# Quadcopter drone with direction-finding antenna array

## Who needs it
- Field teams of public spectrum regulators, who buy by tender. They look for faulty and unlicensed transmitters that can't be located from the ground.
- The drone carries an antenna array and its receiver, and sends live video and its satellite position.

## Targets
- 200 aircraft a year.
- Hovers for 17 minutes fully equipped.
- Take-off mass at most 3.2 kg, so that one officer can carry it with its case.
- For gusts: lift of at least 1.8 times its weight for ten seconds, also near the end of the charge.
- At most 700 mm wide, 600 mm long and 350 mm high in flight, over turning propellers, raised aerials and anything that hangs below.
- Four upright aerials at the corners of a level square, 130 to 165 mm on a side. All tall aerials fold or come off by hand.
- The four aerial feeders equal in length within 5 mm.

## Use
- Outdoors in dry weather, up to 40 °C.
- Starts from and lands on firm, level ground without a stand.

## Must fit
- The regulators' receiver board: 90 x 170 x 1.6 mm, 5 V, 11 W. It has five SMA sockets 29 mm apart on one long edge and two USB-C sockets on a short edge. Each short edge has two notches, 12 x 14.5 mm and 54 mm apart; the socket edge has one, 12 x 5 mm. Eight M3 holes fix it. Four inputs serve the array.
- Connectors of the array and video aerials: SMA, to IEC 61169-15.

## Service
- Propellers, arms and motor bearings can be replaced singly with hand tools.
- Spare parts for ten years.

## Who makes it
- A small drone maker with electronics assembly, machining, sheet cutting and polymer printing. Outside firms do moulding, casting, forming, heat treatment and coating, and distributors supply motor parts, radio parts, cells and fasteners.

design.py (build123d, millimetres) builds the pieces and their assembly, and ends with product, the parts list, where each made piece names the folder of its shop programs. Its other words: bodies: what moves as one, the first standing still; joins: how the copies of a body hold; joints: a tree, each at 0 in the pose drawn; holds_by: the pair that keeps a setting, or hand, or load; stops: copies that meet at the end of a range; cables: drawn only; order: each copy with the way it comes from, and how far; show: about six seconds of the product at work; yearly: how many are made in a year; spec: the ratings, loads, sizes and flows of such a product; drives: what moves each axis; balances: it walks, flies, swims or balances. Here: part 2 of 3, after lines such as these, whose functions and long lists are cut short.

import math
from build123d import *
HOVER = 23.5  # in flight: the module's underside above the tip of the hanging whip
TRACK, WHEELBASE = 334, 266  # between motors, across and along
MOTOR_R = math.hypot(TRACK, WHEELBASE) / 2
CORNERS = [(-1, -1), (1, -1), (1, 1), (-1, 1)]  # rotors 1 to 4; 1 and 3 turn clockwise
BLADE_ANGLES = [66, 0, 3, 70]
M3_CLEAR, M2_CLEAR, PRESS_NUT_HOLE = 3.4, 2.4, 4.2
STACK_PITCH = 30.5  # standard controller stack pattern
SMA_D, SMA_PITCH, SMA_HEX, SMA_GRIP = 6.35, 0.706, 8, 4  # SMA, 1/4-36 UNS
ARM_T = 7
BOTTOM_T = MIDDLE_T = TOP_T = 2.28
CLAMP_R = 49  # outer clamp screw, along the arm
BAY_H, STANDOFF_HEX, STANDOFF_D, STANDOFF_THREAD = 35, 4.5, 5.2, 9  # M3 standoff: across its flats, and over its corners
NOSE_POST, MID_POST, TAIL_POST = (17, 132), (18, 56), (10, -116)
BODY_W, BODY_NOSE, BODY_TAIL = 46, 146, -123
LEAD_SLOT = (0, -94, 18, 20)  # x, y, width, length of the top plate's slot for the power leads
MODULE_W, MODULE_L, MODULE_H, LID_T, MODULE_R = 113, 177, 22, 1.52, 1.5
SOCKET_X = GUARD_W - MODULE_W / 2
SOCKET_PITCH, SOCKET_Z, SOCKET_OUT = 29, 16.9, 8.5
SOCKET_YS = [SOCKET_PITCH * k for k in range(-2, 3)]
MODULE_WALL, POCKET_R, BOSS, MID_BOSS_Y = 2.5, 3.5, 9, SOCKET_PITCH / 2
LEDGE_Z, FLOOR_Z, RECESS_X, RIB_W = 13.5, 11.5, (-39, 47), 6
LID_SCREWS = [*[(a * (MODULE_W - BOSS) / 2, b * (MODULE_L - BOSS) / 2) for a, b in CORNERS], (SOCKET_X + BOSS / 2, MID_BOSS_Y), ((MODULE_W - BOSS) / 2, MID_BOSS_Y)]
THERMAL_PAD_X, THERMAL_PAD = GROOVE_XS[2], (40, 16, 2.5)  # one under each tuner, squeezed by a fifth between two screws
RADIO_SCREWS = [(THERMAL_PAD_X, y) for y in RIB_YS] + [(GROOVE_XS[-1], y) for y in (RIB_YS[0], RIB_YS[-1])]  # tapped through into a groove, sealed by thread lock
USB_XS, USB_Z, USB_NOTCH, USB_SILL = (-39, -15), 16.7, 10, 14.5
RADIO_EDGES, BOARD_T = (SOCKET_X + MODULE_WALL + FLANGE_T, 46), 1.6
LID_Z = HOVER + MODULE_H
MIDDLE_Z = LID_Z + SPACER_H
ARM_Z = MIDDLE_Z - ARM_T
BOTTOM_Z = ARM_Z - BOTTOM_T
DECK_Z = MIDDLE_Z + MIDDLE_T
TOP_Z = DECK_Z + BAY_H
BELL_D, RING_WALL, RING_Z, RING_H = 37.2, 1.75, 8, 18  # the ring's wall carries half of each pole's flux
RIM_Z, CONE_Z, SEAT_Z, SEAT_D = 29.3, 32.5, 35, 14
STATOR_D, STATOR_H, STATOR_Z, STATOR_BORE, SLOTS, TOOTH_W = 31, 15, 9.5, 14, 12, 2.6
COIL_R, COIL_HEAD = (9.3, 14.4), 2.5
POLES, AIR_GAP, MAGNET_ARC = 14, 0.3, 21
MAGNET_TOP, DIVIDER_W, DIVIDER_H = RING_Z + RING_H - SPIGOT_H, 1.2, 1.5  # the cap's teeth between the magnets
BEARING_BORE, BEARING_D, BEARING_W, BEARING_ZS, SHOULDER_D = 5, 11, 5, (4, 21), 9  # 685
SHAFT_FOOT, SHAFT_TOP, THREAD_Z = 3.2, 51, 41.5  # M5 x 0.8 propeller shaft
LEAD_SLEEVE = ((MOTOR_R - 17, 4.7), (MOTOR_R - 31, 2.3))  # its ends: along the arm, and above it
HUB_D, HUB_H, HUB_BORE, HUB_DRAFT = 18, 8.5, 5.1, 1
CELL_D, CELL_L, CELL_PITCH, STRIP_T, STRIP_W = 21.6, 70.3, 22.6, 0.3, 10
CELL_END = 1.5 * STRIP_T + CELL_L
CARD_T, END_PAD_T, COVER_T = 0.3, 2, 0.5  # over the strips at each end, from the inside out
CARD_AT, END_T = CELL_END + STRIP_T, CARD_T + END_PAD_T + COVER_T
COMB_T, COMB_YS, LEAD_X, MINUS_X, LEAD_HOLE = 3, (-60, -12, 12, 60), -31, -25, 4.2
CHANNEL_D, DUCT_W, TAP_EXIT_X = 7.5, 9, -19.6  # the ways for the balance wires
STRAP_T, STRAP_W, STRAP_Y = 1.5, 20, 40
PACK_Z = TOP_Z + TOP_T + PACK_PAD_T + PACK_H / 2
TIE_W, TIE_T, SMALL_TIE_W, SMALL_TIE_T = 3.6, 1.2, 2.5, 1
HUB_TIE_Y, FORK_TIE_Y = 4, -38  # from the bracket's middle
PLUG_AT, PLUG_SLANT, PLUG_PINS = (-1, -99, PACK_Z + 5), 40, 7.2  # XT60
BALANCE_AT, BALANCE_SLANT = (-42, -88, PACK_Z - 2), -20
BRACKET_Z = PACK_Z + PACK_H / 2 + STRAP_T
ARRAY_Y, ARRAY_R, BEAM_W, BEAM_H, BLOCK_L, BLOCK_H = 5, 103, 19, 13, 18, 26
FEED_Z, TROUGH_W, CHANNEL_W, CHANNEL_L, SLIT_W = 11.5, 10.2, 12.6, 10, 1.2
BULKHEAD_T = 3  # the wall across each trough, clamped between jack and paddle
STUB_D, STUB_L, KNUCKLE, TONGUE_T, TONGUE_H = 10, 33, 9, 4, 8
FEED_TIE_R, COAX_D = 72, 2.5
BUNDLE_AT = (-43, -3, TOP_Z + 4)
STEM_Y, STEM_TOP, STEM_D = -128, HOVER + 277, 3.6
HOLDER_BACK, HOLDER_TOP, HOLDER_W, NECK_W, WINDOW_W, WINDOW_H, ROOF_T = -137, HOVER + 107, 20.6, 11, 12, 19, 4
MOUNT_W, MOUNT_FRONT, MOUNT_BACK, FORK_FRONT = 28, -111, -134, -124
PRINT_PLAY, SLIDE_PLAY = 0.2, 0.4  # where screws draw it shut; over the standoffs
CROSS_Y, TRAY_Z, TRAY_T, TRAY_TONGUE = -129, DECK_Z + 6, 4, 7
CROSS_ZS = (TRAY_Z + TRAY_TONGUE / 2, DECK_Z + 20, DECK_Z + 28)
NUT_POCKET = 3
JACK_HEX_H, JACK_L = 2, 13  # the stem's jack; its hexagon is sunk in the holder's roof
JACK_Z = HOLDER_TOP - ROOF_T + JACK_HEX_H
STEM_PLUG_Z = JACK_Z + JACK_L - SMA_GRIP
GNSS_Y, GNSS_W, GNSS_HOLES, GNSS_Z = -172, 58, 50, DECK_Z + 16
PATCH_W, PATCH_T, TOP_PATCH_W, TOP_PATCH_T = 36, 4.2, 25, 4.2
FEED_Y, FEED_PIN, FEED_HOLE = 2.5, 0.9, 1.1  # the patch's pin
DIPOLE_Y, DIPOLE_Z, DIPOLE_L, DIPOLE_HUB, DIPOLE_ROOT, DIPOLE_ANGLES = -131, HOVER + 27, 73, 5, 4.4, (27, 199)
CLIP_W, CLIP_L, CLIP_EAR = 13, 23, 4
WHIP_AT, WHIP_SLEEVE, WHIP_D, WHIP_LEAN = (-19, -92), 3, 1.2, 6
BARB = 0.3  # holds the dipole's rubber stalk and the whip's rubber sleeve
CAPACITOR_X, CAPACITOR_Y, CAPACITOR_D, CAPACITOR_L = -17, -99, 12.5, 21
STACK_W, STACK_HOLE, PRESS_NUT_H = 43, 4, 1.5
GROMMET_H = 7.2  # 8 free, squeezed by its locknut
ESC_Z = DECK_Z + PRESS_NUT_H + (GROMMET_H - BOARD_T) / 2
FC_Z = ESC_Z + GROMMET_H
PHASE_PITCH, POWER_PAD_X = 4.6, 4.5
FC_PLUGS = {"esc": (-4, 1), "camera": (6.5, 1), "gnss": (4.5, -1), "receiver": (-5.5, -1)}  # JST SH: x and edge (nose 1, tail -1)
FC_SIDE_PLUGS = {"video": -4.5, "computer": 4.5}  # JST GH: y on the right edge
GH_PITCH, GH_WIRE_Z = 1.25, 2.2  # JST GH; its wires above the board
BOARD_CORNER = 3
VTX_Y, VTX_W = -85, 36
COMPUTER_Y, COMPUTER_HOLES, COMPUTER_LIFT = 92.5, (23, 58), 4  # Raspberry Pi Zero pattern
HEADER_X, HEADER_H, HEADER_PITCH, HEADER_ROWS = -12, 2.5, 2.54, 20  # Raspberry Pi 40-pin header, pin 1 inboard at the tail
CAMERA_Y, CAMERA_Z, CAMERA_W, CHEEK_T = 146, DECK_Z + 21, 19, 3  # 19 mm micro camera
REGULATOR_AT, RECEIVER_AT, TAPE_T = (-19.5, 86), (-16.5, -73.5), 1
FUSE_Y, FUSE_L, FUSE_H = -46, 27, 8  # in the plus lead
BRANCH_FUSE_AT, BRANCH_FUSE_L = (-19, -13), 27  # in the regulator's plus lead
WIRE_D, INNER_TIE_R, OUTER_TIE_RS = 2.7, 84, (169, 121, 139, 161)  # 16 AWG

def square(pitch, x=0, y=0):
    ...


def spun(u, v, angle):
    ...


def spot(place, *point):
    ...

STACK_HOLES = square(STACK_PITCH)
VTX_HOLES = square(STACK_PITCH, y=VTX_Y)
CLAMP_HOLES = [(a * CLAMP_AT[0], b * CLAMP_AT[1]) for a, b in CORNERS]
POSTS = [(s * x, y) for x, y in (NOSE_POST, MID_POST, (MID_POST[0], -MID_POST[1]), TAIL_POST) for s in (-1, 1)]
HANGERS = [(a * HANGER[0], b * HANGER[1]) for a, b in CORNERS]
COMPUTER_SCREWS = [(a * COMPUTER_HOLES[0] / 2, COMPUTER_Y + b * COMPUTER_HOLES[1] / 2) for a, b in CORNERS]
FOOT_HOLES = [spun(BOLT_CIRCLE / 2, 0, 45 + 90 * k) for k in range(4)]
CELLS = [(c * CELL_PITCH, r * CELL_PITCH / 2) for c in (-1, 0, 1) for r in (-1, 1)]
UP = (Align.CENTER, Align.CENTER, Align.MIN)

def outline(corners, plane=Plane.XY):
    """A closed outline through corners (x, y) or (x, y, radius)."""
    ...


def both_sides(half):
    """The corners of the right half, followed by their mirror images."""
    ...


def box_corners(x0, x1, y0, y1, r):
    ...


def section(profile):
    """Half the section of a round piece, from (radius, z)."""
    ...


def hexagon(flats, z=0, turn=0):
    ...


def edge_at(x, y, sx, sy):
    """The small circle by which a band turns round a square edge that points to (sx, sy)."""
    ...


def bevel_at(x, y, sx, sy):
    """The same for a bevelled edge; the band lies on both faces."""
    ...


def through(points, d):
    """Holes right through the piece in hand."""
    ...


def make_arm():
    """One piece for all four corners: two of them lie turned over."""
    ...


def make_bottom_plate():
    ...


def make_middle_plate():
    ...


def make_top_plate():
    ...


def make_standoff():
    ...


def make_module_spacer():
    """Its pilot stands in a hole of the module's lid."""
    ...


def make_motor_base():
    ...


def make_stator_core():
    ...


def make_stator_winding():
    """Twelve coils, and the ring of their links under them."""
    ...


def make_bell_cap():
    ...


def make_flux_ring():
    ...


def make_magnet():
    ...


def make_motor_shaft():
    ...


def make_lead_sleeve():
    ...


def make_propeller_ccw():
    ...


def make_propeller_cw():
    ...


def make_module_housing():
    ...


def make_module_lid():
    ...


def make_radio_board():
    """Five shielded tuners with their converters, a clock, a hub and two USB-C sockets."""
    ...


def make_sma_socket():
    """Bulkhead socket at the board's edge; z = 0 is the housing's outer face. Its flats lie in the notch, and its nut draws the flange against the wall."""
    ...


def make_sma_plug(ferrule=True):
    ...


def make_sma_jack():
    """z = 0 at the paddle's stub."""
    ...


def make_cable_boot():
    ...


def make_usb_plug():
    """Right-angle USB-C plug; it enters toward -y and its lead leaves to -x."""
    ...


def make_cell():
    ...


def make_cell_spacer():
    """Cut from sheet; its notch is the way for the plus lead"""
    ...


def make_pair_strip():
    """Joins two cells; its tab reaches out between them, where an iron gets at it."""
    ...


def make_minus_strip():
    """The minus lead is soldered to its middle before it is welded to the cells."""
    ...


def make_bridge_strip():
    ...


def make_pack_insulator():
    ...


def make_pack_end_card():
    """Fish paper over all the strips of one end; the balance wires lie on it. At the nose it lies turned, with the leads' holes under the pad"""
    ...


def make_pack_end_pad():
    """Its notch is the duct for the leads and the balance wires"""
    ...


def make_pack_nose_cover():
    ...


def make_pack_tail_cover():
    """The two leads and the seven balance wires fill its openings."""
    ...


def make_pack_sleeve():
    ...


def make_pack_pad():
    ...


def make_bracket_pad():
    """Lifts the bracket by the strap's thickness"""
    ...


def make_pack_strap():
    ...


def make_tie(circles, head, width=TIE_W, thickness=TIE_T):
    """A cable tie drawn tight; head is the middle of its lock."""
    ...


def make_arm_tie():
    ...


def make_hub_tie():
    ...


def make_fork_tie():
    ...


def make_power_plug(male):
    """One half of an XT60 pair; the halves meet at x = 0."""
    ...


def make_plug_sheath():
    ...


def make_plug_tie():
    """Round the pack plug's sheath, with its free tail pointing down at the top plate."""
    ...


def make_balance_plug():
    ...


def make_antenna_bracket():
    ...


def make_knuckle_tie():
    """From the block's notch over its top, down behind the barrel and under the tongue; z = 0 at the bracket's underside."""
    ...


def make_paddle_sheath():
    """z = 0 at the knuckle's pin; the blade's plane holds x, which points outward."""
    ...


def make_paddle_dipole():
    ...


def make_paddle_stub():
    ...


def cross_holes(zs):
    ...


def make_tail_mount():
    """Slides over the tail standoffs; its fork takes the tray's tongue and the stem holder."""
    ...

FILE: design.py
def make_stem_holder():
    foot, sill = TRAY_Z + TRAY_TONGUE, HOLDER_TOP - ROOF_T - WINDOW_H
    front = both_sides([(NECK_W / 2, foot, 0), (NECK_W / 2, sill - 5, 2), (HOLDER_W / 2, sill, 2), (HOLDER_W / 2, HOLDER_TOP, 4.5)])
    side = [(HOLDER_BACK, foot), (FORK_FRONT, foot), (FORK_FRONT, TOP_Z + 1), (HOLDER_BACK + 7.5, TOP_Z + 6), (HOLDER_BACK + 7.5, sill + 4),
            (STEM_Y + 8, HOLDER_TOP - 6), (STEM_Y + 8, HOLDER_TOP + 1), (HOLDER_BACK, HOLDER_TOP + 1)]
    window = both_sides([(WINDOW_W / 2, sill, 3), (WINDOW_W / 2, sill + WINDOW_H, 0.8)])
    with BuildPart() as holder:
        extrude(outline(side, Plane.YZ), HOLDER_W, both=True)
        extrude(outline(front, Plane.XZ), -2 * HOLDER_BACK, both=True, mode=Mode.INTERSECT)
        extrude(outline(window, Plane.XZ), -2 * HOLDER_BACK, both=True, mode=Mode.SUBTRACT)
        with Locations((0, STEM_Y, HOLDER_TOP)):
            Cylinder(3.25, 2 * ROOF_T + 1, mode=Mode.SUBTRACT)  # SMA bulkhead hole
        extrude(Pos(0, STEM_Y) * hexagon(SMA_HEX + PRINT_PLAY, JACK_Z, 30), JACK_HEX_H + 1, dir=(0, 0, -1), mode=Mode.SUBTRACT)
        cross_holes(CROSS_ZS[1:])
    return holder.part


def make_bulkhead_jack():
    """z = 0 on its hexagon."""
    with BuildPart() as jack:
        revolve(section([(0, -7), (1.5, -7), (1.5, -JACK_HEX_H), (SMA_D / 2, -JACK_HEX_H), (SMA_D / 2, JACK_L), (0, JACK_L)]), Axis.Z)
        extrude(hexagon(SMA_HEX, -JACK_HEX_H, 30), JACK_HEX_H)
    return jack.part


def make_stem_antenna():
    """z = 0 on its plug."""
    top, r = STEM_TOP - STEM_PLUG_Z - 10, STEM_D / 2
    with BuildPart() as stem:
        revolve(section([(0, 0), (3, 0), (2.8, 10), (2.3, 10.5), (2.3, 14.5), (r, 15), (r, top - 17), (3.2, top - 17), (3.2, top - 14), (8.3, top - 14, 1.2),
                         (7.9, top, 2), (0, top)]), Axis.Z)
    return stem.part


def make_gnss_tray():
    half, posts = GNSS_W / 2, square(GNSS_HOLES, y=GNSS_Y)
    plan = both_sides([(half, GNSS_Y - half, 4), (half, GNSS_Y + half, 4), (NECK_W / 2, MOUNT_BACK - 2, 1), (NECK_W / 2, FORK_FRONT, 1)])
    with BuildPart() as tray:
        extrude(outline(plan, Plane.XY.offset(TRAY_Z)), TRAY_T, dir=(0, 0, 1))
        extrude(outline([(FORK_FRONT - 1, TRAY_Z + 1), (FORK_FRONT - 1, TRAY_Z + TRAY_TONGUE), (GNSS_Y + half, TRAY_Z + TRAY_TONGUE), (GNSS_Y + 12, TRAY_Z + 1)], Plane.YZ),
                NECK_W / 2, both=True)
        with Locations(*[(x, y, TRAY_Z) for x, y in posts]):
            Cylinder(3.2, GNSS_Z - TRAY_Z, align=UP)
            with Locations((0, 0, 2)):
                Cylinder(0.9, GNSS_Z - TRAY_Z, align=UP, mode=Mode.SUBTRACT)
        for side in (-1, 1):  # windows
            extrude(outline(box_corners(side * 13 - 7, side * 13 + 7, GNSS_Y - 20, GNSS_Y + 20, 4), Plane.XY.offset(TRAY_Z)), TRAY_T, dir=(0, 0, 1), mode=Mode.SUBTRACT)
        cross_holes(CROSS_ZS[:1])
    return tray.part


def make_circuit_board(width, pitch, hole):
    with BuildPart() as board:
        with BuildSketch():
            RectangleRounded(width, width, BOARD_CORNER)
        extrude(amount=BOARD_T)
        through(square(pitch), hole)
    return board.part


def make_gnss_board():
    with BuildPart() as board:
        add(make_circuit_board(GNSS_W, GNSS_HOLES, M2_CLEAR))
        through([(0, FEED_Y)], FEED_HOLE)
    return board.part


def make_lower_patch():
    with BuildPart() as patch:
        add(make_slab(PATCH_W, PATCH_W, PATCH_T, 3))
        with Locations((0, FEED_Y, -BOARD_T - 1)):
            Cylinder(FEED_PIN / 2, BOARD_T + 1, align=UP)
    return patch.part


def make_flight_controller():
    return make_circuit_board(STACK_W, STACK_PITCH, STACK_HOLE)


def make_slab(width, length, height, r):
    with BuildPart() as slab:
        with BuildSketch():
            RectangleRounded(width, length, r)
        extrude(amount=height)
    return slab.part


def make_dipole_clip():
    """Hangs on the tail standoffs' lower screws. Barbs grip the dipole's stalk, and a slot takes the root of each arm, so that it can't turn"""
    x, top, r, front = TAIL_POST[0] + 4.5, MIDDLE_Z, DIPOLE_HUB / 2, TAIL_POST[1] + 4.5
    barbs = [point for z in (3, 7) for point in ((r, z), (r - BARB, z + 0.3), (r - BARB, z + 1), (r, z + 2.5))]
    with BuildPart() as bore:
        revolve(section([(0, 0), (r, 0), *barbs, (r, CLIP_L - 0.5), (r + 0.5, CLIP_L), (0, CLIP_L)]), Axis.Z)
    with BuildPart() as clip:
        extrude(outline(both_sides([(CLIP_W / 2, DIPOLE_Z - 7, 2), (CLIP_W / 2, top, 0)]), Plane.XZ.offset(-front)), CLIP_L, dir=(0, -1, 0))
        extrude(outline(box_corners(-x, x, top - CLIP_EAR, top, 0), Plane.XZ.offset(-front)), front - BODY_TAIL, dir=(0, -1, 0))
        through(POSTS[-2:], M3_CLEAR)
        with Locations(Location((0, front, DIPOLE_Z), (90, 0, 0))):
            add(bore.part, mode=Mode.SUBTRACT)
        with Locations(*[Location((0, DIPOLE_Y + DIPOLE_ROOT / 2, DIPOLE_Z), (0, -angle, 0)) for angle in DIPOLE_ANGLES]):
            Box(CLIP_W, CLIP_L, DIPOLE_ROOT + 0.1, align=(Align.MIN, Align.MAX, Align.CENTER), mode=Mode.SUBTRACT)
    return clip.part


def make_t_dipole():
    """868 MHz dipole; its stalk points to +y."""
    with BuildPart() as whip:
        revolve(section([(0, 0), (DIPOLE_ROOT / 2, 0), (DIPOLE_ROOT / 2, 8), (1, 11), (1, DIPOLE_L - 15), (1.6, DIPOLE_L - 15), (1.6, DIPOLE_L, 1.4), (0, DIPOLE_L)]), Axis.Z)
    with BuildPart() as dipole:
        with Locations(Location((0, -3.5, 0), (-90, 0, 0))):
            Cylinder(DIPOLE_HUB / 2, 23, align=UP)
        with Locations(*[Rotation(0, 90 - angle, 0) for angle in DIPOLE_ANGLES]):
            add(whip.part)
    return dipole.part


def make_whip():
    """The receiver's second antenna, in a rubber sleeve; z = 0 at its tip."""
    with BuildPart() as whip:
        for z, x in ((0, WHIP_LEAN), (MIDDLE_Z - 5, 0)):
            with BuildSketch(Plane.XY.offset(z)):
                with Locations((x, 0)):
                    Circle(WHIP_D / 2)
        loft()
        r, lip = WHIP_SLEEVE / 2 + 0.1, WHIP_SLEEVE / 2 + 0.1 + BARB
        revolve(section([(0, MIDDLE_Z - 5), (lip, MIDDLE_Z - 5), (lip, MIDDLE_Z), (r, MIDDLE_Z), (r, DECK_Z), (lip, DECK_Z), (1, DECK_Z + 2), (0, DECK_Z + 2)]), Axis.Z)
    return whip.part


def make_camera_mount():
    (px, py), gap = NOSE_POST, CAMERA_W / 2
    cheek = [(py - 2, DECK_Z, 0), (CAMERA_Y - 1, DECK_Z, 0), (CAMERA_Y + 6, CAMERA_Z - 8, 4), (CAMERA_Y + 6, CAMERA_Z + 7, 5), (py + 5, CAMERA_Z + 9, 0), (py - 2, CAMERA_Z + 9, 0)]
    with BuildPart() as mount:
        for side in (-1, 1):
            extrude(outline(cheek, Plane.YZ.offset(side * gap)), CHEEK_T, dir=(side, 0, 0))
            with Locations((side * (gap + CHEEK_T), py + 1, DECK_Z)):
                Box(CHEEK_T + 1, 6, CAMERA_Z + 9 - DECK_Z, align=UP)
        with Locations((0, py + 4, DECK_Z)):
            Box(2 * gap + CHEEK_T, 10, 3, align=UP)
        with Locations(*[(x, y, DECK_Z) for x, y in POSTS[:2]]):
            Cylinder(4.2, BAY_H, align=UP)
        through(POSTS[:2], STANDOFF_D + SLIDE_PLAY)
        with Locations(Location((0, CAMERA_Y, CAMERA_Z), (0, 90, 0))):
            Cylinder(M2_CLEAR / 2, 2 * px, mode=Mode.SUBTRACT)
    return mount.part


def make_camera():
    with BuildPart() as camera:
        Box(CAMERA_W, 14, CAMERA_W)
        fillet(camera.edges().filter_by(Axis.Y), 2)
        with Locations(Rotation(-90, 0, 0)):
            Cylinder(6, 13, align=UP)
            with Locations((0, 0, 13)):
                Cylinder(7, 6, align=UP)
        with Locations(*[Location((s * CAMERA_W / 2, 0, 0), (0, 90, 0)) for s in (-1, 1)]):
            Cylinder(1, 8, mode=Mode.SUBTRACT)
    return camera.part


# ---- Bought boards and small parts
def make_speed_controller():
    """24 transistors, twelve motor pads at the sides, the pack's pads at the tail and the signal socket at the nose"""
    with BuildPart() as esc:
        add(make_flight_controller())
        with GridLocations(STACK_W, PHASE_PITCH, 2, 6):
            Box(6, 3.4, BOARD_T, align=UP)
        with Locations((-POWER_PAD_X, -STACK_W / 2), (POWER_PAD_X, -STACK_W / 2)):
            Box(7, 10, BOARD_T, align=UP)
        with Locations((0, 0, BOARD_T / 2)):
            with GridLocations(31, 3.8, 2, 6):
                Box(6, 3.3, BOARD_T + 2)
            with GridLocations(12, 12, 2, 2):
                Box(5, 5, BOARD_T + 1.8)
        with Locations((FC_PLUGS["esc"][0], STACK_W / 2 - 2.2, BOARD_T)):
            Box(10, 4.4, 2.9, align=UP)
    return esc.part


def make_video_transmitter():
    with BuildPart() as vtx:
        add(make_circuit_board(VTX_W, STACK_PITCH, STACK_HOLE))
        with Locations((0, 0, BOARD_T)):
            Box(22, VTX_W - 2, 5, align=UP)
            with GridLocations(4.2, 0, 6, 1):
                Box(1, VTX_W - 2, 10, align=UP)
            with Locations((14.5, -5), (14.5, 5)):
                Box(4, 6, 3, align=UP)
    return vtx.part


def make_computer():
    with BuildPart() as computer:
        add(make_slab(30, 65, BOARD_T, 3))
        through([(x, y - COMPUTER_Y) for x, y in COMPUTER_SCREWS], 2.75)
        for at, size in (((0, -5), (15, 15, 1.4)), ((0, 12), (12, 12, 1.6)), ((12.5, 9), (6, 7.5, 2.8)), ((12.5, 21), (6, 7.5, 2.8)), ((HEADER_X, 0), (5, 50, HEADER_H))):
            with Locations((*at, BOARD_T)):
                Box(*size, align=UP)
    return computer.part


def make_sleeved(width, length, height):
    """A small board in heat-shrink sleeve."""
    with BuildPart() as unit:
        Box(width, length, height, align=UP)
        fillet(unit.edges(), 1.5)
    return unit.part


def make_capacitor():
    with BuildPart() as can:
        Cylinder(CAPACITOR_D / 2, CAPACITOR_L)
        fillet(can.edges().filter_by(GeomType.CIRCLE), 1)
    return can.part


def make_grommet():
    a, b, r = (GROMMET_H - BOARD_T) / 2, (GROMMET_H + BOARD_T) / 2, STACK_HOLE / 2
    with BuildPart() as grommet:
        revolve(section([(1.55, 0), (2.6, 0), (3, a), (r, a), (r, b), (3, b), (2.6, GROMMET_H), (1.55, GROMMET_H)]), Axis.Z)
    return grommet.part


def make_ring(bore, outside, height, ease=0):
    with BuildPart() as ring:
        revolve(section(box_corners(bore / 2, outside / 2, 0, height, ease)), Axis.Z)
    return ring.part


def make_bearing_ring(outer):
    with BuildPart() as ring:
        add(make_ring(7.3, BEARING_D, BEARING_W, 0.3) if outer else make_ring(BEARING_BORE, 6.9, BEARING_W, 0.25))
        with Locations((0, 0, BEARING_W / 2)):
            Torus((BEARING_BORE + BEARING_D) / 4, 0.8 if outer else 0.85, mode=Mode.ADD if outer else Mode.SUBTRACT)
    return ring.part


def make_o_ring():
    with BuildPart() as ring:
        Torus(3, 0.5)
    return ring.part


def make_screw(d, length, head_d, head_h, key, domed=True):
    r, tip = head_d / 2, 0.12 * d
    crown = [(r, 0.15 * head_h), (0.8 * r, 0.7 * head_h, 0.4 * d), (0.45 * r, head_h)] if domed else [(r, head_h, 0.1 * d)]
    with BuildPart() as screw:
        revolve(section([(0, -length), (d / 2 - tip, -length), (d / 2, tip - length), (d / 2, 0), (r, 0), *crown, (0, head_h)]), Axis.Z)
        extrude(hexagon(key, 0.4 * head_h), head_h, mode=Mode.SUBTRACT)
    return screw.part


def make_button_screw(length):
    return make_screw(3, length, 5.7, 1.65, 2)


def make_nut(d, flats, height, collar=0):
    with BuildPart() as nut:
        extrude(hexagon(flats), height)
        revolve(section([(0, 0), (flats / 2, 0), (0.6 * flats, 0.08 * flats), (0.6 * flats, height - 0.08 * flats), (flats / 2, height), (0, height)]), Axis.Z, mode=Mode.INTERSECT)
        if collar:
            revolve(section([(0, height), (0.47 * flats, height), (0.47 * flats, height + collar, 0.5 * collar), (0, height + collar)]), Axis.Z)
        through([(0, 0)], d)
    return nut.part


def make_press_nut():
    with BuildPart() as nut:
        revolve(section([(1.5, -0.9), (PRESS_NUT_HOLE / 2, -0.9), (PRESS_NUT_HOLE / 2, 0), (3.15, 0), (3.15, PRESS_NUT_H), (1.5, PRESS_NUT_H)]), Axis.Z)
    return nut.part


# ---- Places
def heading(a, b):
    return math.degrees(math.atan2(b * WHEELBASE, a * TRACK))


def at(points, z, turn=(0, 0, 0)):
    return [Location((x, y, z), turn) for x, y in points]


OVER, ACROSS = (180, 0, 0), (90, 0, 0)  # upside down; z toward the tail, y upward
ARMS = [Location((0, 0, ARM_Z), (0, 0, heading(a, b))) * (Location() if a == b else Location((0, 0, ARM_T), OVER)) for a, b in CORNERS]
MOTORS = [Location((a * TRACK / 2, b * WHEELBASE / 2, MIDDLE_Z), (0, 0, heading(a, b))) for a, b in CORNERS]
SLEEVE_FROM, SLEEVE_TO = (Vector(u, 0, MIDDLE_Z + h) for u, h in LEAD_SLEEVE)
SLEEVES = [Rotation(0, 0, heading(a, b)) * Plane(SLEEVE_FROM, x_dir=(0, 1, 0), z_dir=SLEEVE_TO - SLEEVE_FROM).location for a, b in CORNERS]
PROPS = [Location((a * TRACK / 2, b * WHEELBASE / 2, MIDDLE_Z + SEAT_Z), (0, 0, angle)) for (a, b), angle in zip(CORNERS, BLADE_ANGLES)]
BEAMS = [Location((0, ARRAY_Y, BRACKET_Z + FEED_Z), (0, 0, math.degrees(math.atan2(b, a)))) for a, b in CORNERS]
PADDLES = [beam * Pos(ARRAY_R, 0, 0) for beam in BEAMS]
JACKS = [paddle * Location((-STUB_L, 0, 0), (0, -90, 0)) for paddle in PADDLES]
SOCKETS = [Location((SOCKET_X, y, HOVER + SOCKET_Z), (0, -90, 0)) * Rotation(0, 0, 90) for y in SOCKET_YS]
PLUGS = [socket * Pos(0, 0, SOCKET_OUT - SMA_GRIP) for socket in SOCKETS]
USB_PLUGS = [Location((x, MODULE_L / 2, HOVER + USB_Z), (0, turn, 0)) for x, turn in zip(USB_XS, (0, 180))]
PACK = Location((0, 0, PACK_Z), ACROSS)
PACK_TAIL, PACK_NOSE = PACK * Pos(0, 0, CARD_AT), PACK * Location((0, 0, -CARD_AT), OVER)
CELL_PLACES = [PACK * (Pos(x, y, z) if x == 0 else Location((x, y, z + CELL_L), OVER)) for z in (CELL_END - CELL_L, -CELL_END) for x, y in CELLS]
XT60 = Location(PLUG_AT, (0, PLUG_SLANT, 0)) * Rotation(ACROSS)

if __name__ == "__main__":
    screws = {length: make_button_screw(length) for length in (5, 6, 8, 10, 12, 16, 22, 30, 35)}
    arm, standoff, spacer, press_nut, locknut, grommet = make_arm(), make_standoff(), make_module_spacer(), make_press_nut(), make_nut(3, 5.5, 2.4, 1.6), make_grommet()
    base, core, winding, cap, flux_ring = make_motor_base(), make_stator_core(), make_stator_winding(), make_bell_cap(), make_flux_ring()
    magnet, shaft, o_ring, end_washer, prop_nut = make_magnet(), make_motor_shaft(), make_o_ring(), make_ring(3.2, 7, 0.5), make_nut(5, 8, 4.7, 1.5)
    outer_ring, inner_ring = make_bearing_ring(True), make_bearing_ring(False)
    prop_cw, prop_ccw = make_propeller_cw(), make_propeller_ccw()
    socket, plug, stub_plug, jack, boot, usb_plug = make_sma_socket(), make_sma_plug(), make_sma_plug(False), make_sma_jack(), make_cable_boot(), make_usb_plug()
    cell, cell_ring, comb, end_pad = make_cell(), make_ring(11, CELL_D - 0.8, STRIP_T), make_cell_spacer(), make_pack_end_pad()
    pair_strip, bridge_strip, plug_sheath = make_pair_strip(), make_bridge_strip(), make_plug_sheath()
    sheath, dipole, stub = make_paddle_sheath(), make_paddle_dipole(), make_paddle_stub()
    small_screw, small_nut, small_spacer = make_screw(2.5, 12, 4.7, 1.4, 1.5), make_nut(2.5, 5, 2), make_ring(2.7, 5, COMPUTER_LIFT)
    camera_screw, board_screw, tape = make_screw(2, 6, 3.8, 2, 1.5, False), make_screw(2.2, 6.5, 4.2, 1.8, 1.5), make_slab(5, 24, TAPE_T, 0.5)
    arm_tie, knuckle_tie, lead_sleeve = make_arm_tie(), make_knuckle_tie(), make_lead_sleeve()
    end_card, thermal_pad, panel_nut = make_pack_end_card(), make_slab(*THERMAL_PAD, 2), make_nut(SMA_D, SMA_HEX, 2.4)
    feed_tie = make_tie([edge_at(-BEAM_W / 2, -FEED_Z, -1, -1), edge_at(BEAM_W / 2, -FEED_Z, 1, -1), edge_at(BEAM_W / 2, BEAM_H - FEED_Z, 1, 1), (0, 0, STUB_D / 2),
                         edge_at(-BEAM_W / 2, BEAM_H - FEED_Z, -1, 1)], (-BEAM_W / 2 - 1.8, -1.5), SMALL_TIE_W, SMALL_TIE_T)
    bundle_tie = make_tie([(a * 1.35, b * 1.35, COAX_D / 2 + 0.1) for a, b in CORNERS], (-5.1, 0))
    capacitor_tie = make_tie([(0, 0, CAPACITOR_D / 2), edge_at(-LEAD_SLOT[2] / 2 - CAPACITOR_X, CAPACITOR_D / 2, 1, -1),
                              edge_at(-LEAD_SLOT[2] / 2 - CAPACITOR_X, CAPACITOR_D / 2 + TOP_T, 1, 1), bevel_at(-BODY_W / 2 - CAPACITOR_X, CAPACITOR_D / 2 + TOP_T, -1, 1)],
                             (-2, CAPACITOR_D / 2 + TOP_T + 1.8), SMALL_TIE_W, SMALL_TIE_T)
    assembly = Compound(children=[
        Pos(0, 0, MIDDLE_Z) * make_middle_plate(),  # Middle plate-1
        Pos(0, 0, BOTTOM_Z) * make_bottom_plate(),  # Bottom plate-1
        Pos(0, 0, TOP_Z) * make_top_plate(),  # Top plate-1
        *[place * arm for place in ARMS],  # Arm
        *[place * standoff for place in at(POSTS, DECK_Z)],  # Standoff
        *[place * press_nut for place in at(STACK_HOLES + CLAMP_HOLES, DECK_Z)],  # Press nut
        *[place * screws[8] for place in at(POSTS[:-2], MIDDLE_Z, OVER) + at(POSTS, TOP_Z + TOP_T)],  # Frame screw, thread lock
        *[place * screws[12] for place in at(POSTS[-2:], MIDDLE_Z - CLIP_EAR, OVER)],  # Clip screw, nylon patch
        *[place * screws[16] for place in at(CLAMP_HOLES, BOTTOM_Z, OVER)],  # Arm screw, thread lock
        *[place * screws[35] for place in at(STACK_HOLES, BOTTOM_Z, OVER)],  # Stack screw, thread lock
        *[motor * base for motor in MOTORS],  # Motor base
        *[motor * place * screws[10] for motor in MOTORS for place in at(FOOT_HOLES, -ARM_T, OVER)],  # Motor screw, thread lock
        *[motor * Pos(0, 0, STATOR_Z) * core for motor in MOTORS],  # Stator core
        *[motor * Pos(0, 0, STATOR_Z) * winding for motor in MOTORS],  # Stator winding
        *[motor * Pos(0, 0, z) * outer_ring for motor in MOTORS for z in BEARING_ZS],  # Bearing outer ring
        *[motor * Pos(0, 0, z) * inner_ring for motor in MOTORS for z in BEARING_ZS],  # Bearing inner ring
        *[motor * shaft for motor in MOTORS],  # Motor shaft
        *[motor * cap for motor in MOTORS],  # Bell cap
        *[motor * Pos(0, 0, RING_Z) * flux_ring for motor in MOTORS],  # Rotor flux ring
        *[motor * Location((0, 0, MAGNET_TOP - STATOR_H), (0, 0, 360 * k / POLES - MAGNET_ARC / 2)) * magnet for motor in MOTORS for k in range(POLES)],  # Magnet
        *[motor * Pos(0, 0, (SHAFT_FOOT + BEARING_ZS[0]) / 2) * o_ring for motor in MOTORS],  # Preload O-ring
        *[motor * Pos(0, 0, SHAFT_FOOT - 0.5) * end_washer for motor in MOTORS],  # Shaft washer
        *[motor * Location((0, 0, SHAFT_FOOT - 0.5), OVER) * screws[6] for motor in MOTORS],  # Shaft screw, thread lock
        *[place * prop_cw for place in PROPS[0::2]],  # Propeller CW
        *[place * prop_ccw for place in PROPS[1::2]],  # Propeller CCW
        *[place * Pos(0, 0, HUB_H) * prop_nut for place in PROPS],  # Propeller nut
        *[Rotation(0, 0, heading(*corner)) * Location((INNER_TIE_R, 0, MIDDLE_Z), (90, 90, 0)) * arm_tie for corner in CORNERS],  # Inner arm tie
        *[Rotation(0, 0, heading(*corner)) * Location((r, 0, MIDDLE_Z), (90, 90, 0)) * arm_tie for corner, r in zip(CORNERS, OUTER_TIE_RS)],  # Outer arm tie
        *[place * lead_sleeve for place in SLEEVES],  # Lead sleeve
        Pos(0, 0, ESC_Z) * make_speed_controller(),  # Speed controller-1
        Pos(0, 0, FC_Z) * make_flight_controller(),  # Flight controller-1
        Pos(0, VTX_Y, DECK_Z + (GROMMET_H - BOARD_T) / 2) * make_video_transmitter(),  # Video transmitter-1
        *[place * grommet for place in at(STACK_HOLES, DECK_Z + PRESS_NUT_H) + at(STACK_HOLES, DECK_Z + PRESS_NUT_H + GROMMET_H) + at(VTX_HOLES, DECK_Z)],  # Grommet
        *[place * screws[16] for place in at(VTX_HOLES, MIDDLE_Z, OVER)],  # Transmitter screw
        *[place * locknut for place in at(STACK_HOLES, DECK_Z + PRESS_NUT_H + 2 * GROMMET_H) + at(VTX_HOLES, DECK_Z + GROMMET_H)],  # Locknut
        Pos(0, COMPUTER_Y, DECK_Z + COMPUTER_LIFT) * make_computer(),  # Computer-1
        *[place * small_spacer for place in at(COMPUTER_SCREWS, DECK_Z)],  # Computer spacer
        *[place * small_screw for place in at(COMPUTER_SCREWS, MIDDLE_Z, OVER)],  # Computer screw, thread lock
        *[place * small_nut for place in at(COMPUTER_SCREWS, DECK_Z + COMPUTER_LIFT + BOARD_T)],  # Computer nut
        Pos(*REGULATOR_AT, DECK_Z + TAPE_T) * make_sleeved(8, 40, 24),  # Regulator-1
        Location((*RECEIVER_AT, TOP_Z - TAPE_T), OVER) * make_sleeved(14, 27, 12),  # Control receiver-1
        Pos(-POWER_PAD_X, FUSE_Y, DECK_Z + TAPE_T) * make_sleeved(11, FUSE_L, FUSE_H),  # Main fuse-1
        Location((*BRANCH_FUSE_AT, TOP_Z - TAPE_T), OVER) * make_sleeved(8, BRANCH_FUSE_L, 6),  # Branch fuse-1
        *[place * tape for place in (Pos(-POWER_PAD_X, FUSE_Y, DECK_Z), Pos(*RECEIVER_AT, TOP_Z - TAPE_T), Pos(*BRANCH_FUSE_AT, TOP_Z - TAPE_T))],  # Foam tape
        Pos(*REGULATOR_AT, DECK_Z) * make_slab(5, 37, TAPE_T, 0.5),  # Regulator tape-1

        Location((CAPACITOR_X, CAPACITOR_Y, TOP_Z - CAPACITOR_D / 2), ACROSS) * make_capacitor(),  # Capacitor-1
        Location((CAPACITOR_X, LEAD_SLOT[1], TOP_Z - CAPACITOR_D / 2), ACROSS) * capacitor_tie,  # Capacitor tie-1
        make_camera_mount(),  # Camera mount-1
        Pos(0, CAMERA_Y, CAMERA_Z) * make_camera(),  # Camera-1
        *[Location((s * (CAMERA_W / 2 + CHEEK_T), CAMERA_Y, CAMERA_Z), (0, 90 * s, 0)) * camera_screw for s in (-1, 1)],  # Camera screw, nylon patch
        make_tail_mount(),  # Tail mount-1
        make_stem_holder(),  # Stem holder-1
        make_gnss_tray(),  # Satellite tray-1
        *[Location((-MOUNT_W / 2, CROSS_Y, z), (0, -90, 0)) * screws[30] for z in CROSS_ZS],  # Tail screw
        *[Location((MOUNT_W / 2 - NUT_POCKET, CROSS_Y, z), (0, 90, 0)) * locknut for z in CROSS_ZS],  # Locknut
        Pos(0, STEM_Y, JACK_Z) * make_bulkhead_jack(),  # Bulkhead jack-1
        Pos(0, STEM_Y, HOLDER_TOP) * panel_nut,  # Bulkhead nut-1
        Pos(0, STEM_Y, STEM_PLUG_Z) * stub_plug,  # Stem plug-1
        Pos(0, STEM_Y, STEM_PLUG_Z + 10) * make_stem_antenna(),  # Stem antenna-1
        Pos(0, GNSS_Y, GNSS_Z) * make_gnss_board(),  # Satellite board-1
        Pos(0, GNSS_Y, GNSS_Z + BOARD_T) * make_lower_patch(),  # Lower patch-1
        Pos(0, GNSS_Y, GNSS_Z + BOARD_T + PATCH_T) * make_slab(TOP_PATCH_W, TOP_PATCH_W, TOP_PATCH_T, 2.5),  # Upper patch-1
        *[place * board_screw for place in at(square(GNSS_HOLES, y=GNSS_Y), GNSS_Z + BOARD_T)],  # Satellite board screw
        make_dipole_clip(),  # Dipole clip-1
        Pos(0, DIPOLE_Y, DIPOLE_Z) * make_t_dipole(),  # Control dipole-1
        Pos(*WHIP_AT) * make_whip(),  # Control whip-1
        Pos(0, 0, HOVER) * make_module_housing(),  # Module housing-1
        Pos(0, 0, LID_Z - LID_T) * make_module_lid(),  # Module lid-1
        Pos(0, 0, HOVER + LEDGE_Z) * make_radio_board(),  # Radio board-1
        *[Pos(THERMAL_PAD_X, y, HOVER + FLOOR_Z) * thermal_pad for y in SOCKET_YS],  # Thermal pad
        *[place * socket for place in SOCKETS],  # Radio socket
        *[place * panel_nut for place in SOCKETS],  # Socket nut
        *[place * screws[5] for place in at(RADIO_SCREWS, HOVER + LEDGE_Z + BOARD_T)],  # Radio board screw, thread lock
        *[place * screws[8] for place in at(LID_SCREWS, LID_Z)],  # Lid screw, thread lock
        *[place * spacer for place in at(HANGERS, LID_Z)],  # Module spacer
        *[place * screws[22] for place in at(HANGERS, DECK_Z)],  # Module screw, thread lock
        PLUGS[0] * stub_plug,  # Terminator-1
        *[place * plug for place in PLUGS[1:]],  # Coax plug
        *[place * jack for place in JACKS],  # Coax jack
        *[place * boot for place in PLUGS[1:] + JACKS],  # Coax boot
        *[place * usb_plug for place in USB_PLUGS],  # USB plug
        Pos(0, 0, TOP_Z + TOP_T) * make_pack_pad(),  # Pack pad-1
        *[place * cell for place in CELL_PLACES],  # Cell
        *[place * Pos(0, 0, CELL_L - STRIP_T) * cell_ring for place in CELL_PLACES],  # Insulating ring
        *[PACK * Pos(0, 0, -y) * comb for y in COMB_YS],  # Cell spacer
        *[PACK * Pos(s * CELL_PITCH / 2, 0, z) * bridge_strip for s, z in ((-1, STRIP_T / 2), (1, CELL_END), (-1, -1.5 * STRIP_T), (1, -CELL_END - STRIP_T))],  # Bridge strip
        PACK * Pos(-CELL_PITCH, 0, CELL_END) * make_minus_strip(),  # Minus strip-1
        PACK * Location((-CELL_PITCH, 0, -CARD_AT), (0, 0, 180)) * pair_strip,  # Pair strip-1
        *[PACK * Pos(CELL_PITCH, 0, k * STRIP_T) * pair_strip for k in (0.5, -1.5, -0.5)],  # Pair strip
        PACK * Pos(-CELL_PITCH / 2, 0, -STRIP_T / 2) * make_pack_insulator(),  # Pack insulator-1
        *[place * end_card for place in (PACK_TAIL, PACK_NOSE * Rotation(0, 0, 180))],  # Pack end card
        *[place * Pos(0, 0, CARD_T) * end_pad for place in (PACK_TAIL, PACK_NOSE)],  # Pack end pad
        PACK_TAIL * Pos(0, 0, END_T - COVER_T) * make_pack_tail_cover(),  # Pack tail cover-1
        PACK_NOSE * Pos(0, 0, END_T - COVER_T) * make_pack_nose_cover(),  # Pack nose cover-1
        PACK * make_pack_sleeve(),  # Pack sleeve-1
        Pos(0, STRAP_Y, 0) * PACK * make_pack_strap(),  # Pack strap-1
        XT60 * make_power_plug(False),  # Pack plug-1
        XT60 * make_power_plug(True),  # Power plug-1
        *[XT60 * Pos(x, 0, 0) * plug_sheath for x in (-14, 14)],  # Plug sheath
        make_plug_tie(),  # Plug tie-1
        Location(BALANCE_AT, (0, BALANCE_SLANT, 0)) * make_balance_plug(),  # Balance plug-1
        Pos(0, ARRAY_Y, BRACKET_Z - STRAP_T) * make_bracket_pad(),  # Bracket pad-1
        Pos(0, ARRAY_Y, BRACKET_Z) * make_antenna_bracket(),  # Antenna bracket-1
        Pos(0, ARRAY_Y + HUB_TIE_Y, 0) * PACK * make_hub_tie(),  # Hub tie-1
        Pos(0, ARRAY_Y + FORK_TIE_Y, 0) * PACK * make_fork_tie(),  # Fork tie-1
        *[place * stub for place in PADDLES],  # Paddle stub
        *[place * sheath for place in PADDLES],  # Paddle sheath
        *[place * dipole for place in PADDLES],  # Paddle dipole
        *[beam * Location((FEED_TIE_R, 0, 0), (90, 90, 0)) * feed_tie for beam in BEAMS],  # Feed tie
        *[beam * Pos(0, 0, -FEED_Z) * knuckle_tie for beam in BEAMS],  # Knuckle tie
        Pos(BUNDLE_AT) * bundle_tie,  # Bundle tie-1
    ])


# ---- The product
def copies(name, first, last=None):
    return [f"{name}-{k}" for k in range(first, (last or first) + 1)]


def share(name, k, each):
    """The copies that belong to motor k."""
    return copies(name, each * (k - 1) + 1, each * k)


def made(folder, material, finish, **more):
    return {"folder": folder, "material": material, "finish": finish, **more}


def bought(name, finish, material, grams, **more):
    return {"bought": name, "finish": finish, "material": material, "grams": grams, **more}


def thread(male, d, pitch, a, b):
    return {"male": male, "d": d, "pitch": pitch, "from": list(a), "to": list(b)}


def sma(male, a, b):
    return [thread(male, SMA_D, SMA_PITCH, a, b)]


def tie(size, grams, finish="black plastic"):
    return bought(f"cable tie {size}", finish, "PA6", grams, flexible=True)


def put(names, way=None, travel=30, **more):
    step = {"put": [names] if isinstance(names, str) else names, **more}
    return {**step, "from": [round(v, 4) for v in way], "travel": travel} if way else step


def lead(d, finish, points, start, end):
    """A cable on the frame through points, leaving along start and arriving along end."""
    points = [Vector(p) for p in points]
    ways = [Vector(start), *[(b - a).normalized() + (c - b).normalized() for a, b, c in zip(points, points[1:], points[2:])], Vector(end)]
    return {"d": d, "finish": finish, "through": [["frame", [round(v, 2) for v in p], [round(v, 3) for v in w.normalized()]] for p, w in zip(points, ways)]}


def cores(finishes, across, points, start, end, pitch=1, twist=()):
    """The wires of one plug, side by side at its pitch; None is an empty pin. In a twisted lead, twist gives the step from wire to wire at the first points."""
    steps = [*twist, *[Vector(across) * pitch] * (len(points) - len(twist))]
    return [lead(0.9, finish, [Vector(p) + step * (k - (len(finishes) - 1) / 2) for p, step in zip(points, steps)], start, end) for k, finish in enumerate(finishes) if finish]


def phase_lead(k, lane):
    """From the winding along the top of the arm, under its ties and over its clamp screw, to a pad of the speed controller."""
    (a, b), near, far = CORNERS[k], INNER_TIE_R, OUTER_TIE_RS[k]
    along, lie = Location((0, 0, MIDDLE_Z), (0, 0, heading(a, b))), WIRE_D / 2 + 0.1
    v = a * b * lane * (WIRE_D + 0.1)
    route = [(MOTOR_R - 11, STATOR_Z - COIL_HEAD - WIRE_D / 2), *LEAD_SLEEVE, (far + 8, lie + 0.2), (far, lie), (far - 8, lie), ((near + far) / 2, 2.4), (near + 8, lie),
             (near, lie), (near - 8, lie + 0.6), (CLAMP_R + 9, 7.4), (CLAMP_R, 9)]
    pad = (a * (STACK_W / 2 + 1.5), b * PHASE_PITCH * (1.5 + lane), ESC_Z + BOARD_T + WIRE_D / 2)
    return lead(WIRE_D, "black rubber", [*[spot(along, u, v, h) for u, h in route], pad], spun(-1, 0, heading(a, b)), (-a, -0.7 * b, 0))


def coax_lead(k, socket, arch, lane, drop):
    """From a paddle's jack along its trough, over the bracket, down through the bundle tie and out to a plug on the module."""
    (bx, by, bz), (a, b) = BUNDLE_AT, CORNERS[k]
    x, y, straight = bx + 1.35 * lane[0], by + 1.35 * lane[1], (14, 22, 25)
    points = [*[spot(JACKS[k], 0, 0, z) for z in straight], *[(u, ARRAY_Y + v, BRACKET_Z + h) for u, v, h in arch], *[(x, y, bz + h) for h in (8, 0, -6)],
              *[(u, v, HOVER + h) for u, v, h in drop], *[spot(PLUGS[socket], 0, 0, z) for z in straight[::-1]]]
    return lead(COAX_D, "#d9a9a0 plastic", points, (-a, -b, 0), (1, 0, 0))


def balance_lead(k, way):
    """From the strip after k cells, along a channel between the cells, over the tail card and through the cover, to pin k of the balance plug."""
    lane, x = k - 3, TAP_EXIT_X
    points = [*way, (x + 3.2, DUCT_Y, lane), (x + 2.6, DUCT_Y, lane), (x + 0.5, DUCT_Y - 0.9, lane), (x - 0.5, DUCT_Y - 3, lane), (x - 2, -78, lane - 2.5), (-27, -79, lane - 7), (-34 + 1.2 * lane, -79.5, lane - 6)]
    pin = spot(Location(BALANCE_AT, (0, BALANCE_SLANT, 0)), 2.5 * lane, 3.75, 0)
    return lead(0.9, RED if k == 6 else BLACK, [*[(x, y, PACK_Z + h) for x, y, h in points], pin], Vector(points[1]) - Vector(points[0]), TAILWARD)


def channel(side, h, start):
    """Along the left or right channel from start to the tail, and out onto the card."""
    x = side * CELL_PITCH / 2
    return [*[(x, y, h) for y in (62, 36, 8, -8, -36, -62) if y <= start], (x, DUCT_Y + 3, h), (x - 0.9, DUCT_Y + 0.9, h), (x - 3, DUCT_Y, h), (x - 4.5, DUCT_Y, h)]


def bay(*points):
    """Points by their height above the middle plate."""
    return [(x, y, DECK_Z + h) for x, y, h in points]


def fc_plug(name):
    z = FC_Z + BOARD_T + (1.5 if name in FC_PLUGS else GH_WIRE_Z)
    return (FC_PLUGS[name][0], FC_PLUGS[name][1] * (STACK_W / 2 - 0.5), z) if name in FC_PLUGS else (STACK_W / 2 - 0.5, FC_SIDE_PLUGS[name], z)


def header_pin(number):
    row, outboard = divmod(number - 1, 2)
    return HEADER_X + HEADER_PITCH * (0.5 - outboard), COMPUTER_Y + HEADER_PITCH * (row - (HEADER_ROWS - 1) / 2), DECK_Z + COMPUTER_LIFT + BOARD_T + HEADER_H


ROTORS, ABOVE, BELOW, LEFT, RIGHT, NOSEWARD, TAILWARD = (1, 2, 3, 4), (0, 0, 1), (0, 0, -1), (-1, 0, 0), (1, 0, 0), (0, 1, 0), (0, -1, 0)
PROP_COPIES = ["Propeller CW-1", "Propeller CCW-1", "Propeller CW-2", "Propeller CCW-2"]
OUTWARD = [spun(1, 0, math.degrees(math.atan2(b, a))) + (0,) for a, b in CORNERS]
PLUG_WAY = (math.cos(math.radians(PLUG_SLANT)), 0, -math.sin(math.radians(PLUG_SLANT)))
RED, BLACK, WHITE, YELLOW, BLUE = "#c8202a rubber", "black rubber", "white rubber", "#d8b020 rubber", "#3a55a8 rubber"
ANODISED, GOLD = "black anodised", "gold"
FRAME = "aluminium 7075-T6"
STATOR = "wound stator 3115, 12 slots, 900 rpm/V, 62 A, for a sensorless brushless motor"
PADDLE, RADIO = "hinged paddle antenna 135 mm with friction knuckle, SMA", "five-channel coherent radio receiver board 5 V 11 W"
PATCH, STEM = "stacked ceramic patch antenna for satellite navigation", "5.8 GHz stem antenna 160 mm, SMA"
WELDS = {"Minus strip-1": (1, 2), "Bridge strip-1": (1, 2, 3, 4), "Bridge strip-2": (3, 4, 5, 6), "Pair strip-2": (5, 6),  # minus to plus, by the cells under each strip
         "Pair strip-3": (11, 12), "Bridge strip-4": (9, 10, 11, 12), "Bridge strip-3": (7, 8, 9, 10), "Pair strip-1": (7, 8)}

pieces = {
    "Middle plate": made("middle_plate", FRAME, ANODISED),
    "Bottom plate": made("bottom_plate", FRAME, ANODISED),
    "Top plate": made("top_plate", FRAME, ANODISED),
    "Arm": made("arm", FRAME, ANODISED),
    "Module spacer": made("module_spacer", "aluminium 6061-T6", ANODISED),
    "Motor base": made("motor_base", "aluminium 7075-T6", ANODISED),
    "Bell cap": made("bell_cap", "aluminium 7075-T6", ANODISED),
    "Rotor flux ring": made("flux_ring", "free-cutting steel 11SMnPb30", "#161618 paint"),
    "Motor shaft": made("motor_shaft", "stainless steel 420", "stainless steel"),
    "Module housing": made("module_housing", "aluminium 6061-T6", ANODISED),
    "Module lid": made("module_lid", "aluminium 5052-H32", ANODISED),
    "Antenna bracket": made("antenna_bracket", "PETG", "#1e9fe0 plastic"),
    "Stem holder": made("stem_holder", "PETG", "#12692c plastic"),
    "Tail mount": made("tail_mount", "PETG", "#5c7f58 plastic"),
    "Satellite tray": made("satellite_tray", "PETG", "black plastic"),
    "Dipole clip": made("dipole_clip", "PETG", "black plastic"),
    "Camera mount": made("camera_mount", "PETG", "black plastic"),
    "Cell spacer": made("cell_spacer", "ABS", "black plastic"),
    "Pair strip": made("pair_strip", "copper", "copper"),
    "Minus strip": made("minus_strip", "copper", "copper"),
    "Bridge strip": made("bridge_strip", "copper", "copper"),
    "Pack insulator": made("pack_insulator", "card", "card"),
    "Pack end card": made("pack_end_card", "card", "card"),
    "Pack end pad": made("pack_end_pad", "foam", "#dedce8 plastic"),
    "Pack tail cover": made("pack_tail_cover", "PC V0", "#dedce8 plastic"),
    "Pack nose cover": made("pack_nose_cover", "PC V0", "#dedce8 plastic"),
    "Pack pad": made("pack_pad", "rubber EPDM", "black rubber"),
    "Bracket pad": made("bracket_pad", "rubber EPDM", "black rubber"),
    "Flight controller": made("flight_controller", "FR4", "black"),
    "Satellite board": made("satellite_board", "FR4", "green"),
    "Propeller CW": bought("propeller 10 x 4.5, three blades, 5 mm bore, clockwise", "black plastic", "PA6-GF30", 16),
    "Propeller CCW": bought("propeller 10 x 4.5, three blades, 5 mm bore, anticlockwise", "black plastic", "PA6-GF30", 16),
    "Stator core": bought(STATOR, "grey steel", "electrical steel M270-35A", 35),
    "Stator winding": bought(STATOR, "#8a3a22 paint", "copper", 16),
    "Magnet": bought("neodymium arc magnet N52SH 15 x 6 x 1", "nickel", "neodymium", 0.7),
    "Bearing outer ring": {"bought": "BEARING 685"},
    "Bearing inner ring": {"bought": "BEARING 685"},
    "Preload O-ring": {"bought": "ORING 5x1"},
    "Shaft washer": {"bought": "ISO7089 M3"},
    "Propeller nut": {"bought": "ISO7040 M5"},
    "Press nut": {"bought": "CLINCH M3"},
    "Locknut": {"bought": "ISO10511 M3"},
    "Computer nut": {"bought": "ISO4032 M2.5"},
    "Camera screw, nylon patch": {"bought": "ISO4762 M2x6"},
    "Satellite board screw": {"bought": "TAPPING 2.2x6.5"},
    "Computer screw, thread lock": {"bought": "ISO7380 M2.5x12"},
    **{name: {"bought": f"ISO7380 M3x{length}", "finish": "blackened steel"} for name, length in {
        "Shaft screw, thread lock": 6, "Radio board screw, thread lock": 5, "Frame screw, thread lock": 8, "Lid screw, thread lock": 8, "Motor screw, thread lock": 10,
        "Clip screw, nylon patch": 12, "Arm screw, thread lock": 16, "Transmitter screw": 16, "Module screw, thread lock": 22, "Tail screw": 30, "Stack screw, thread lock": 35}.items()},
    "Standoff": bought("hexagon standoff M3 x 35, female at both ends, 4.5 across flats", ANODISED, "aluminium", 1.3,
                       threads=[thread(False, 3, 0.5, (0, 0, a), (0, 0, b)) for a, b in ((0, STANDOFF_THREAD), (BAY_H, BAY_H - STANDOFF_THREAD))]),
    "Computer spacer": bought("nylon spacer 5 x 2.7 x 4", "white plastic", "PA6", 0.1),
    "Grommet": bought("M3 stack grommet 8 mm", "black rubber", "silicone", 0.15),
    "Foam tape": bought("double-sided foam tape 24 x 5 x 1", "grey plastic", "foam", 0.1),
    "Regulator tape": bought("double-sided foam tape 37 x 5 x 1", "grey plastic", "foam", 0.1),
    "Main fuse": bought("time-lag fuse 60 A 32 V DC, in heat-shrink sleeve", "black plastic", "ceramic", 3),
    "Branch fuse": bought("fuse 3 A 32 V DC, 5 x 20 with leads, in heat-shrink sleeve", "black plastic", "ceramic", 1.2),
    "Lead sleeve": bought("heat-shrink sleeve 8 x 14", "black rubber", "rubber", 0.15),
    "Speed controller": bought("four-in-one brushless motor driver (ESC) 6S 60 A with current sensor", "black plastic", "FR4", 18),
    "Capacitor": bought("low-ESR capacitor 1000 uF 35 V", "#1673d6 plastic", "aluminium", 4),
    "Video transmitter": bought("5.8 GHz video transmitter 7-26 V 6 W", "aluminium", "aluminium", 20),
    "Control receiver": bought("868 MHz diversity control receiver 5 V", "#8d8f94 plastic", "FR4", 5),
    "Control dipole": bought("868 MHz T dipole antenna", "black rubber", "TPE", 4),
    "Control whip": bought("868 MHz wire antenna with sleeve", "black rubber", "TPE", 1),
    "Computer": bought("single-board computer 65 x 30, 5 V 3 W", "#1f5c35 plastic", "FR4", 11),
    "Regulator": bought("step-down regulator module 6S to 5 V 5 A", "#b8b83c plastic", "FR4", 16),
    "Camera": bought("micro camera 19 mm, 5 V 1 W", "black plastic", "ABS", 8,
                     threads=[thread(False, 2, 0.4, (s * CAMERA_W / 2, 0, 0), (s * (CAMERA_W / 2 - 4), 0, 0)) for s in (-1, 1)]),
    "Lower patch": bought(PATCH, "#e4e2da plastic", "ceramic", 21),
    "Upper patch": bought(PATCH, "#c98870 plastic", "ceramic", 10),
    "Radio board": bought(RADIO, "#1f5c35 plastic", "FR4", 48),
    "Radio socket": bought(RADIO, GOLD, "brass", 3, threads=sma(True, (0, 0, -MODULE_WALL), (0, 0, SOCKET_OUT))),
    "Socket nut": bought("SMA panel nut", GOLD, "brass", 0.5, threads=sma(False, (0, 0, 0), (0, 0, 2.4))),
    "Thermal pad": bought("thermal pad 40 x 16 x 2.5, soft", "grey rubber", "silicone", 3.4),
    "Terminator": bought("SMA terminator 50 ohm", GOLD, "brass", 2.5, threads=sma(False, (0, 0, 0), (0, 0, SMA_GRIP))),
    "Coax plug": bought("SMA crimp plug for RG316", GOLD, "brass", 2.8, threads=sma(False, (0, 0, 0), (0, 0, SMA_GRIP))),
    "Coax jack": bought("SMA bulkhead crimp jack for RG316", GOLD, "brass", 3, threads=sma(True, (0, 0, -SMA_GRIP), (0, 0, BULKHEAD_T))),
    "Coax boot": bought("adhesive-lined heat-shrink boot 4.8 x 12", "black rubber", "rubber", 0.1),
    "USB plug": bought("right-angle USB-C plug", "#3f7fd0 plastic", "PVC", 4),
    "Bulkhead jack": bought("SMA bulkhead jack with pigtail", GOLD, "brass", 4, threads=sma(True, (0, 0, 0), (0, 0, JACK_L))),
    "Bulkhead nut": bought("SMA panel nut", GOLD, "brass", 0.5, threads=sma(False, (0, 0, 0), (0, 0, 2.4))),
    "Stem plug": bought(STEM, GOLD, "brass", 2.5, threads=sma(False, (0, 0, 0), (0, 0, SMA_GRIP))),
    "Stem antenna": bought(STEM, "black plastic", "ABS", 8),
    "Paddle stub": bought(PADDLE, "black plastic", "ABS", 5, threads=sma(False, (-STUB_L, 0, 0), (SMA_GRIP - STUB_L, 0, 0))),
    "Paddle sheath": bought(PADDLE, "#202022 plastic", "ABS", 9),
    "Paddle dipole": bought(PADDLE, "#1f5c35 plastic", "FR4", 1.5),
    "Cell": bought("lithium-ion cell 21700, 3.6 V 5.0 Ah 45 A", "#7d8086 plastic", "steel", 69),
    "Insulating ring": bought("fish-paper ring for 21700 cells", "#4f7f6a paint", "card", 0.05),
    "Pack sleeve": bought("heat-shrink sleeve 125 mm flat", "#ecebf2 plastic", "PVC", 12, flexible=True),
    "Pack strap": bought("hook-and-loop strap 20 x 300 with buckle", "black fabric", "fabric", 7),
    "Pack plug": bought("XT60 socket 60 A", "#e8a844 plastic", "PA6", 4),
    "Power plug": bought("XT60 plug 60 A", "#e8a844 plastic", "PA6", 4),
    "Plug sheath": bought("XT60 sheath", "#4a4a4e plastic", "PA6", 0.5),
    "Balance plug": bought("JST XH seven-pin plug", "black plastic", "PA6", 1),
    "Inner arm tie": tie("3.6 x 100", 0.4),
    "Outer arm tie": tie("3.6 x 100", 0.4),
    "Feed tie": tie("2.5 x 100", 0.25),
    "Knuckle tie": tie("2.5 x 150", 0.25),
    "Capacitor tie": tie("2.5 x 100", 0.25),
    "Plug tie": tie("2.5 x 100", 0.25),
    "Bundle tie": tie("3.6 x 100", 0.3),
    "Hub tie": tie("3.6 x 300, releasable", 1.2),
    "Fork tie": tie("3.6 x 300, releasable", 1.2),
}

joins = [
    *[[nut, "Middle plate-1", "press"] for nut in copies("Press nut", 1, 8)],  # the hardened kind, for hard sheet
    *[[ring, f"Motor base-{k}", "press"] for k in ROTORS for ring in share("Bearing outer ring", k, 2)],
    *[[f"Stator core-{k}", f"Motor base-{k}", "glue"] for k in ROTORS],
    *[[f"Motor shaft-{k}", f"Bell cap-{k}", "press"] for k in ROTORS],
    *[[f"Rotor flux ring-{k}", f"Bell cap-{k}", "glue"] for k in ROTORS],
    *[[magnet, f"Rotor flux ring-{k}", "glue"] for k in ROTORS for magnet in share("Magnet", k, POLES)],
    *[[band_, f"Arm-{k}", "tie"] for k in ROTORS for band_ in (f"Inner arm tie-{k}", f"Outer arm tie-{k}")],
    *[[f"{band_}-{k}", held, "tie"] for band_ in ("Feed tie", "Knuckle tie") for k in ROTORS for held in ("Antenna bracket-1", f"Paddle stub-{k}")],
    *[[band_, held, "tie"] for band_ in ("Hub tie-1", "Fork tie-1") for held in ("Antenna bracket-1", "Pack sleeve-1", "Top plate-1")],
    *[["Pack strap-1", held, "tie"] for held in ("Pack sleeve-1", "Top plate-1")],  # buckled, and closed by its hooks and loops
    *[["Capacitor tie-1", held, "tie"] for held in ("Capacitor-1", "Top plate-1")],
    ["Foam tape-1", "Middle plate-1", "glue"], ["Foam tape-1", "Main fuse-1", "glue"], ["Foam tape-2", "Top plate-1", "glue"], ["Foam tape-2", "Control receiver-1", "glue"],
    ["Foam tape-3", "Top plate-1", "glue"], ["Foam tape-3", "Branch fuse-1", "glue"], ["Regulator tape-1", "Middle plate-1", "glue"], ["Regulator tape-1", "Regulator-1", "glue"],
    ["Pack pad-1", "Top plate-1", "glue"], ["Bracket pad-1", "Antenna bracket-1", "glue"],
    ["Lower patch-1", "Satellite board-1", "solder"],  # the pin is soldered, and the patch's own adhesive film carries it
    ["Control dipole-1", "Dipole clip-1", "press"], ["Control whip-1", "Middle plate-1", "press"],
    *[[pad_, "Module housing-1", "glue"] for pad_ in copies("Thermal pad", 1, 5)],  # they only cling by their tack until the board squeezes them
    *[[socket_, "Radio board-1", "solder"] for socket_ in copies("Radio socket", 1, 5)],
    *[[plug_, "Radio board-1", "press"] for plug_ in copies("USB plug", 1, 2)],  # plugged in, and held by the plug's own springs
    *[[boot_, end, "glue"] for boot_, end in zip(copies("Coax boot", 1, 8), copies("Coax plug", 1, 4) + copies("Coax jack", 1, 4))],
    ["Pack plug-1", "Power plug-1", "press"],  # plugged in, and held by its sprung pins; the pair hangs on its four leads
    ["Plug sheath-1", "Pack plug-1", "glue"], ["Plug sheath-2", "Power plug-1", "glue"],
    ["Plug tie-1", "Plug sheath-1", "tie"],  # its tail ends free just over the top plate, and carries nothing
    *[[f"Insulating ring-{k}", f"Cell-{k}", "glue"] for k in range(1, 13)],
    *[[comb_, cell_, "glue"] for k in (1, 2) for comb_ in share("Cell spacer", k, 2) for cell_ in share("Cell", k, 6)],
    *[[strip, f"Cell-{k}", "weld"] for strip, cells in WELDS.items() for k in cells],  # by laser, two spots a pole
    ["Pair strip-4", "Pair strip-2", "solder"], ["Pair strip-4", "Pair strip-3", "solder"],  # at their tabs, from the side, before the sleeve goes on
    ["Pack insulator-1", "Bridge strip-1", "glue"],
    ["Pack end card-1", "Bridge strip-2", "glue"], ["Pack end pad-1", "Pack end card-1", "glue"], ["Pack tail cover-1", "Pack end pad-1", "glue"],
    ["Pack end card-2", "Bridge strip-4", "glue"], ["Pack end pad-2", "Pack end card-2", "glue"], ["Pack nose cover-1", "Pack end pad-2", "glue"],
    *[["Pack sleeve-1", comb_, "crimp"] for comb_ in copies("Cell spacer", 1, 4)],  # shrunk on with hot air
]
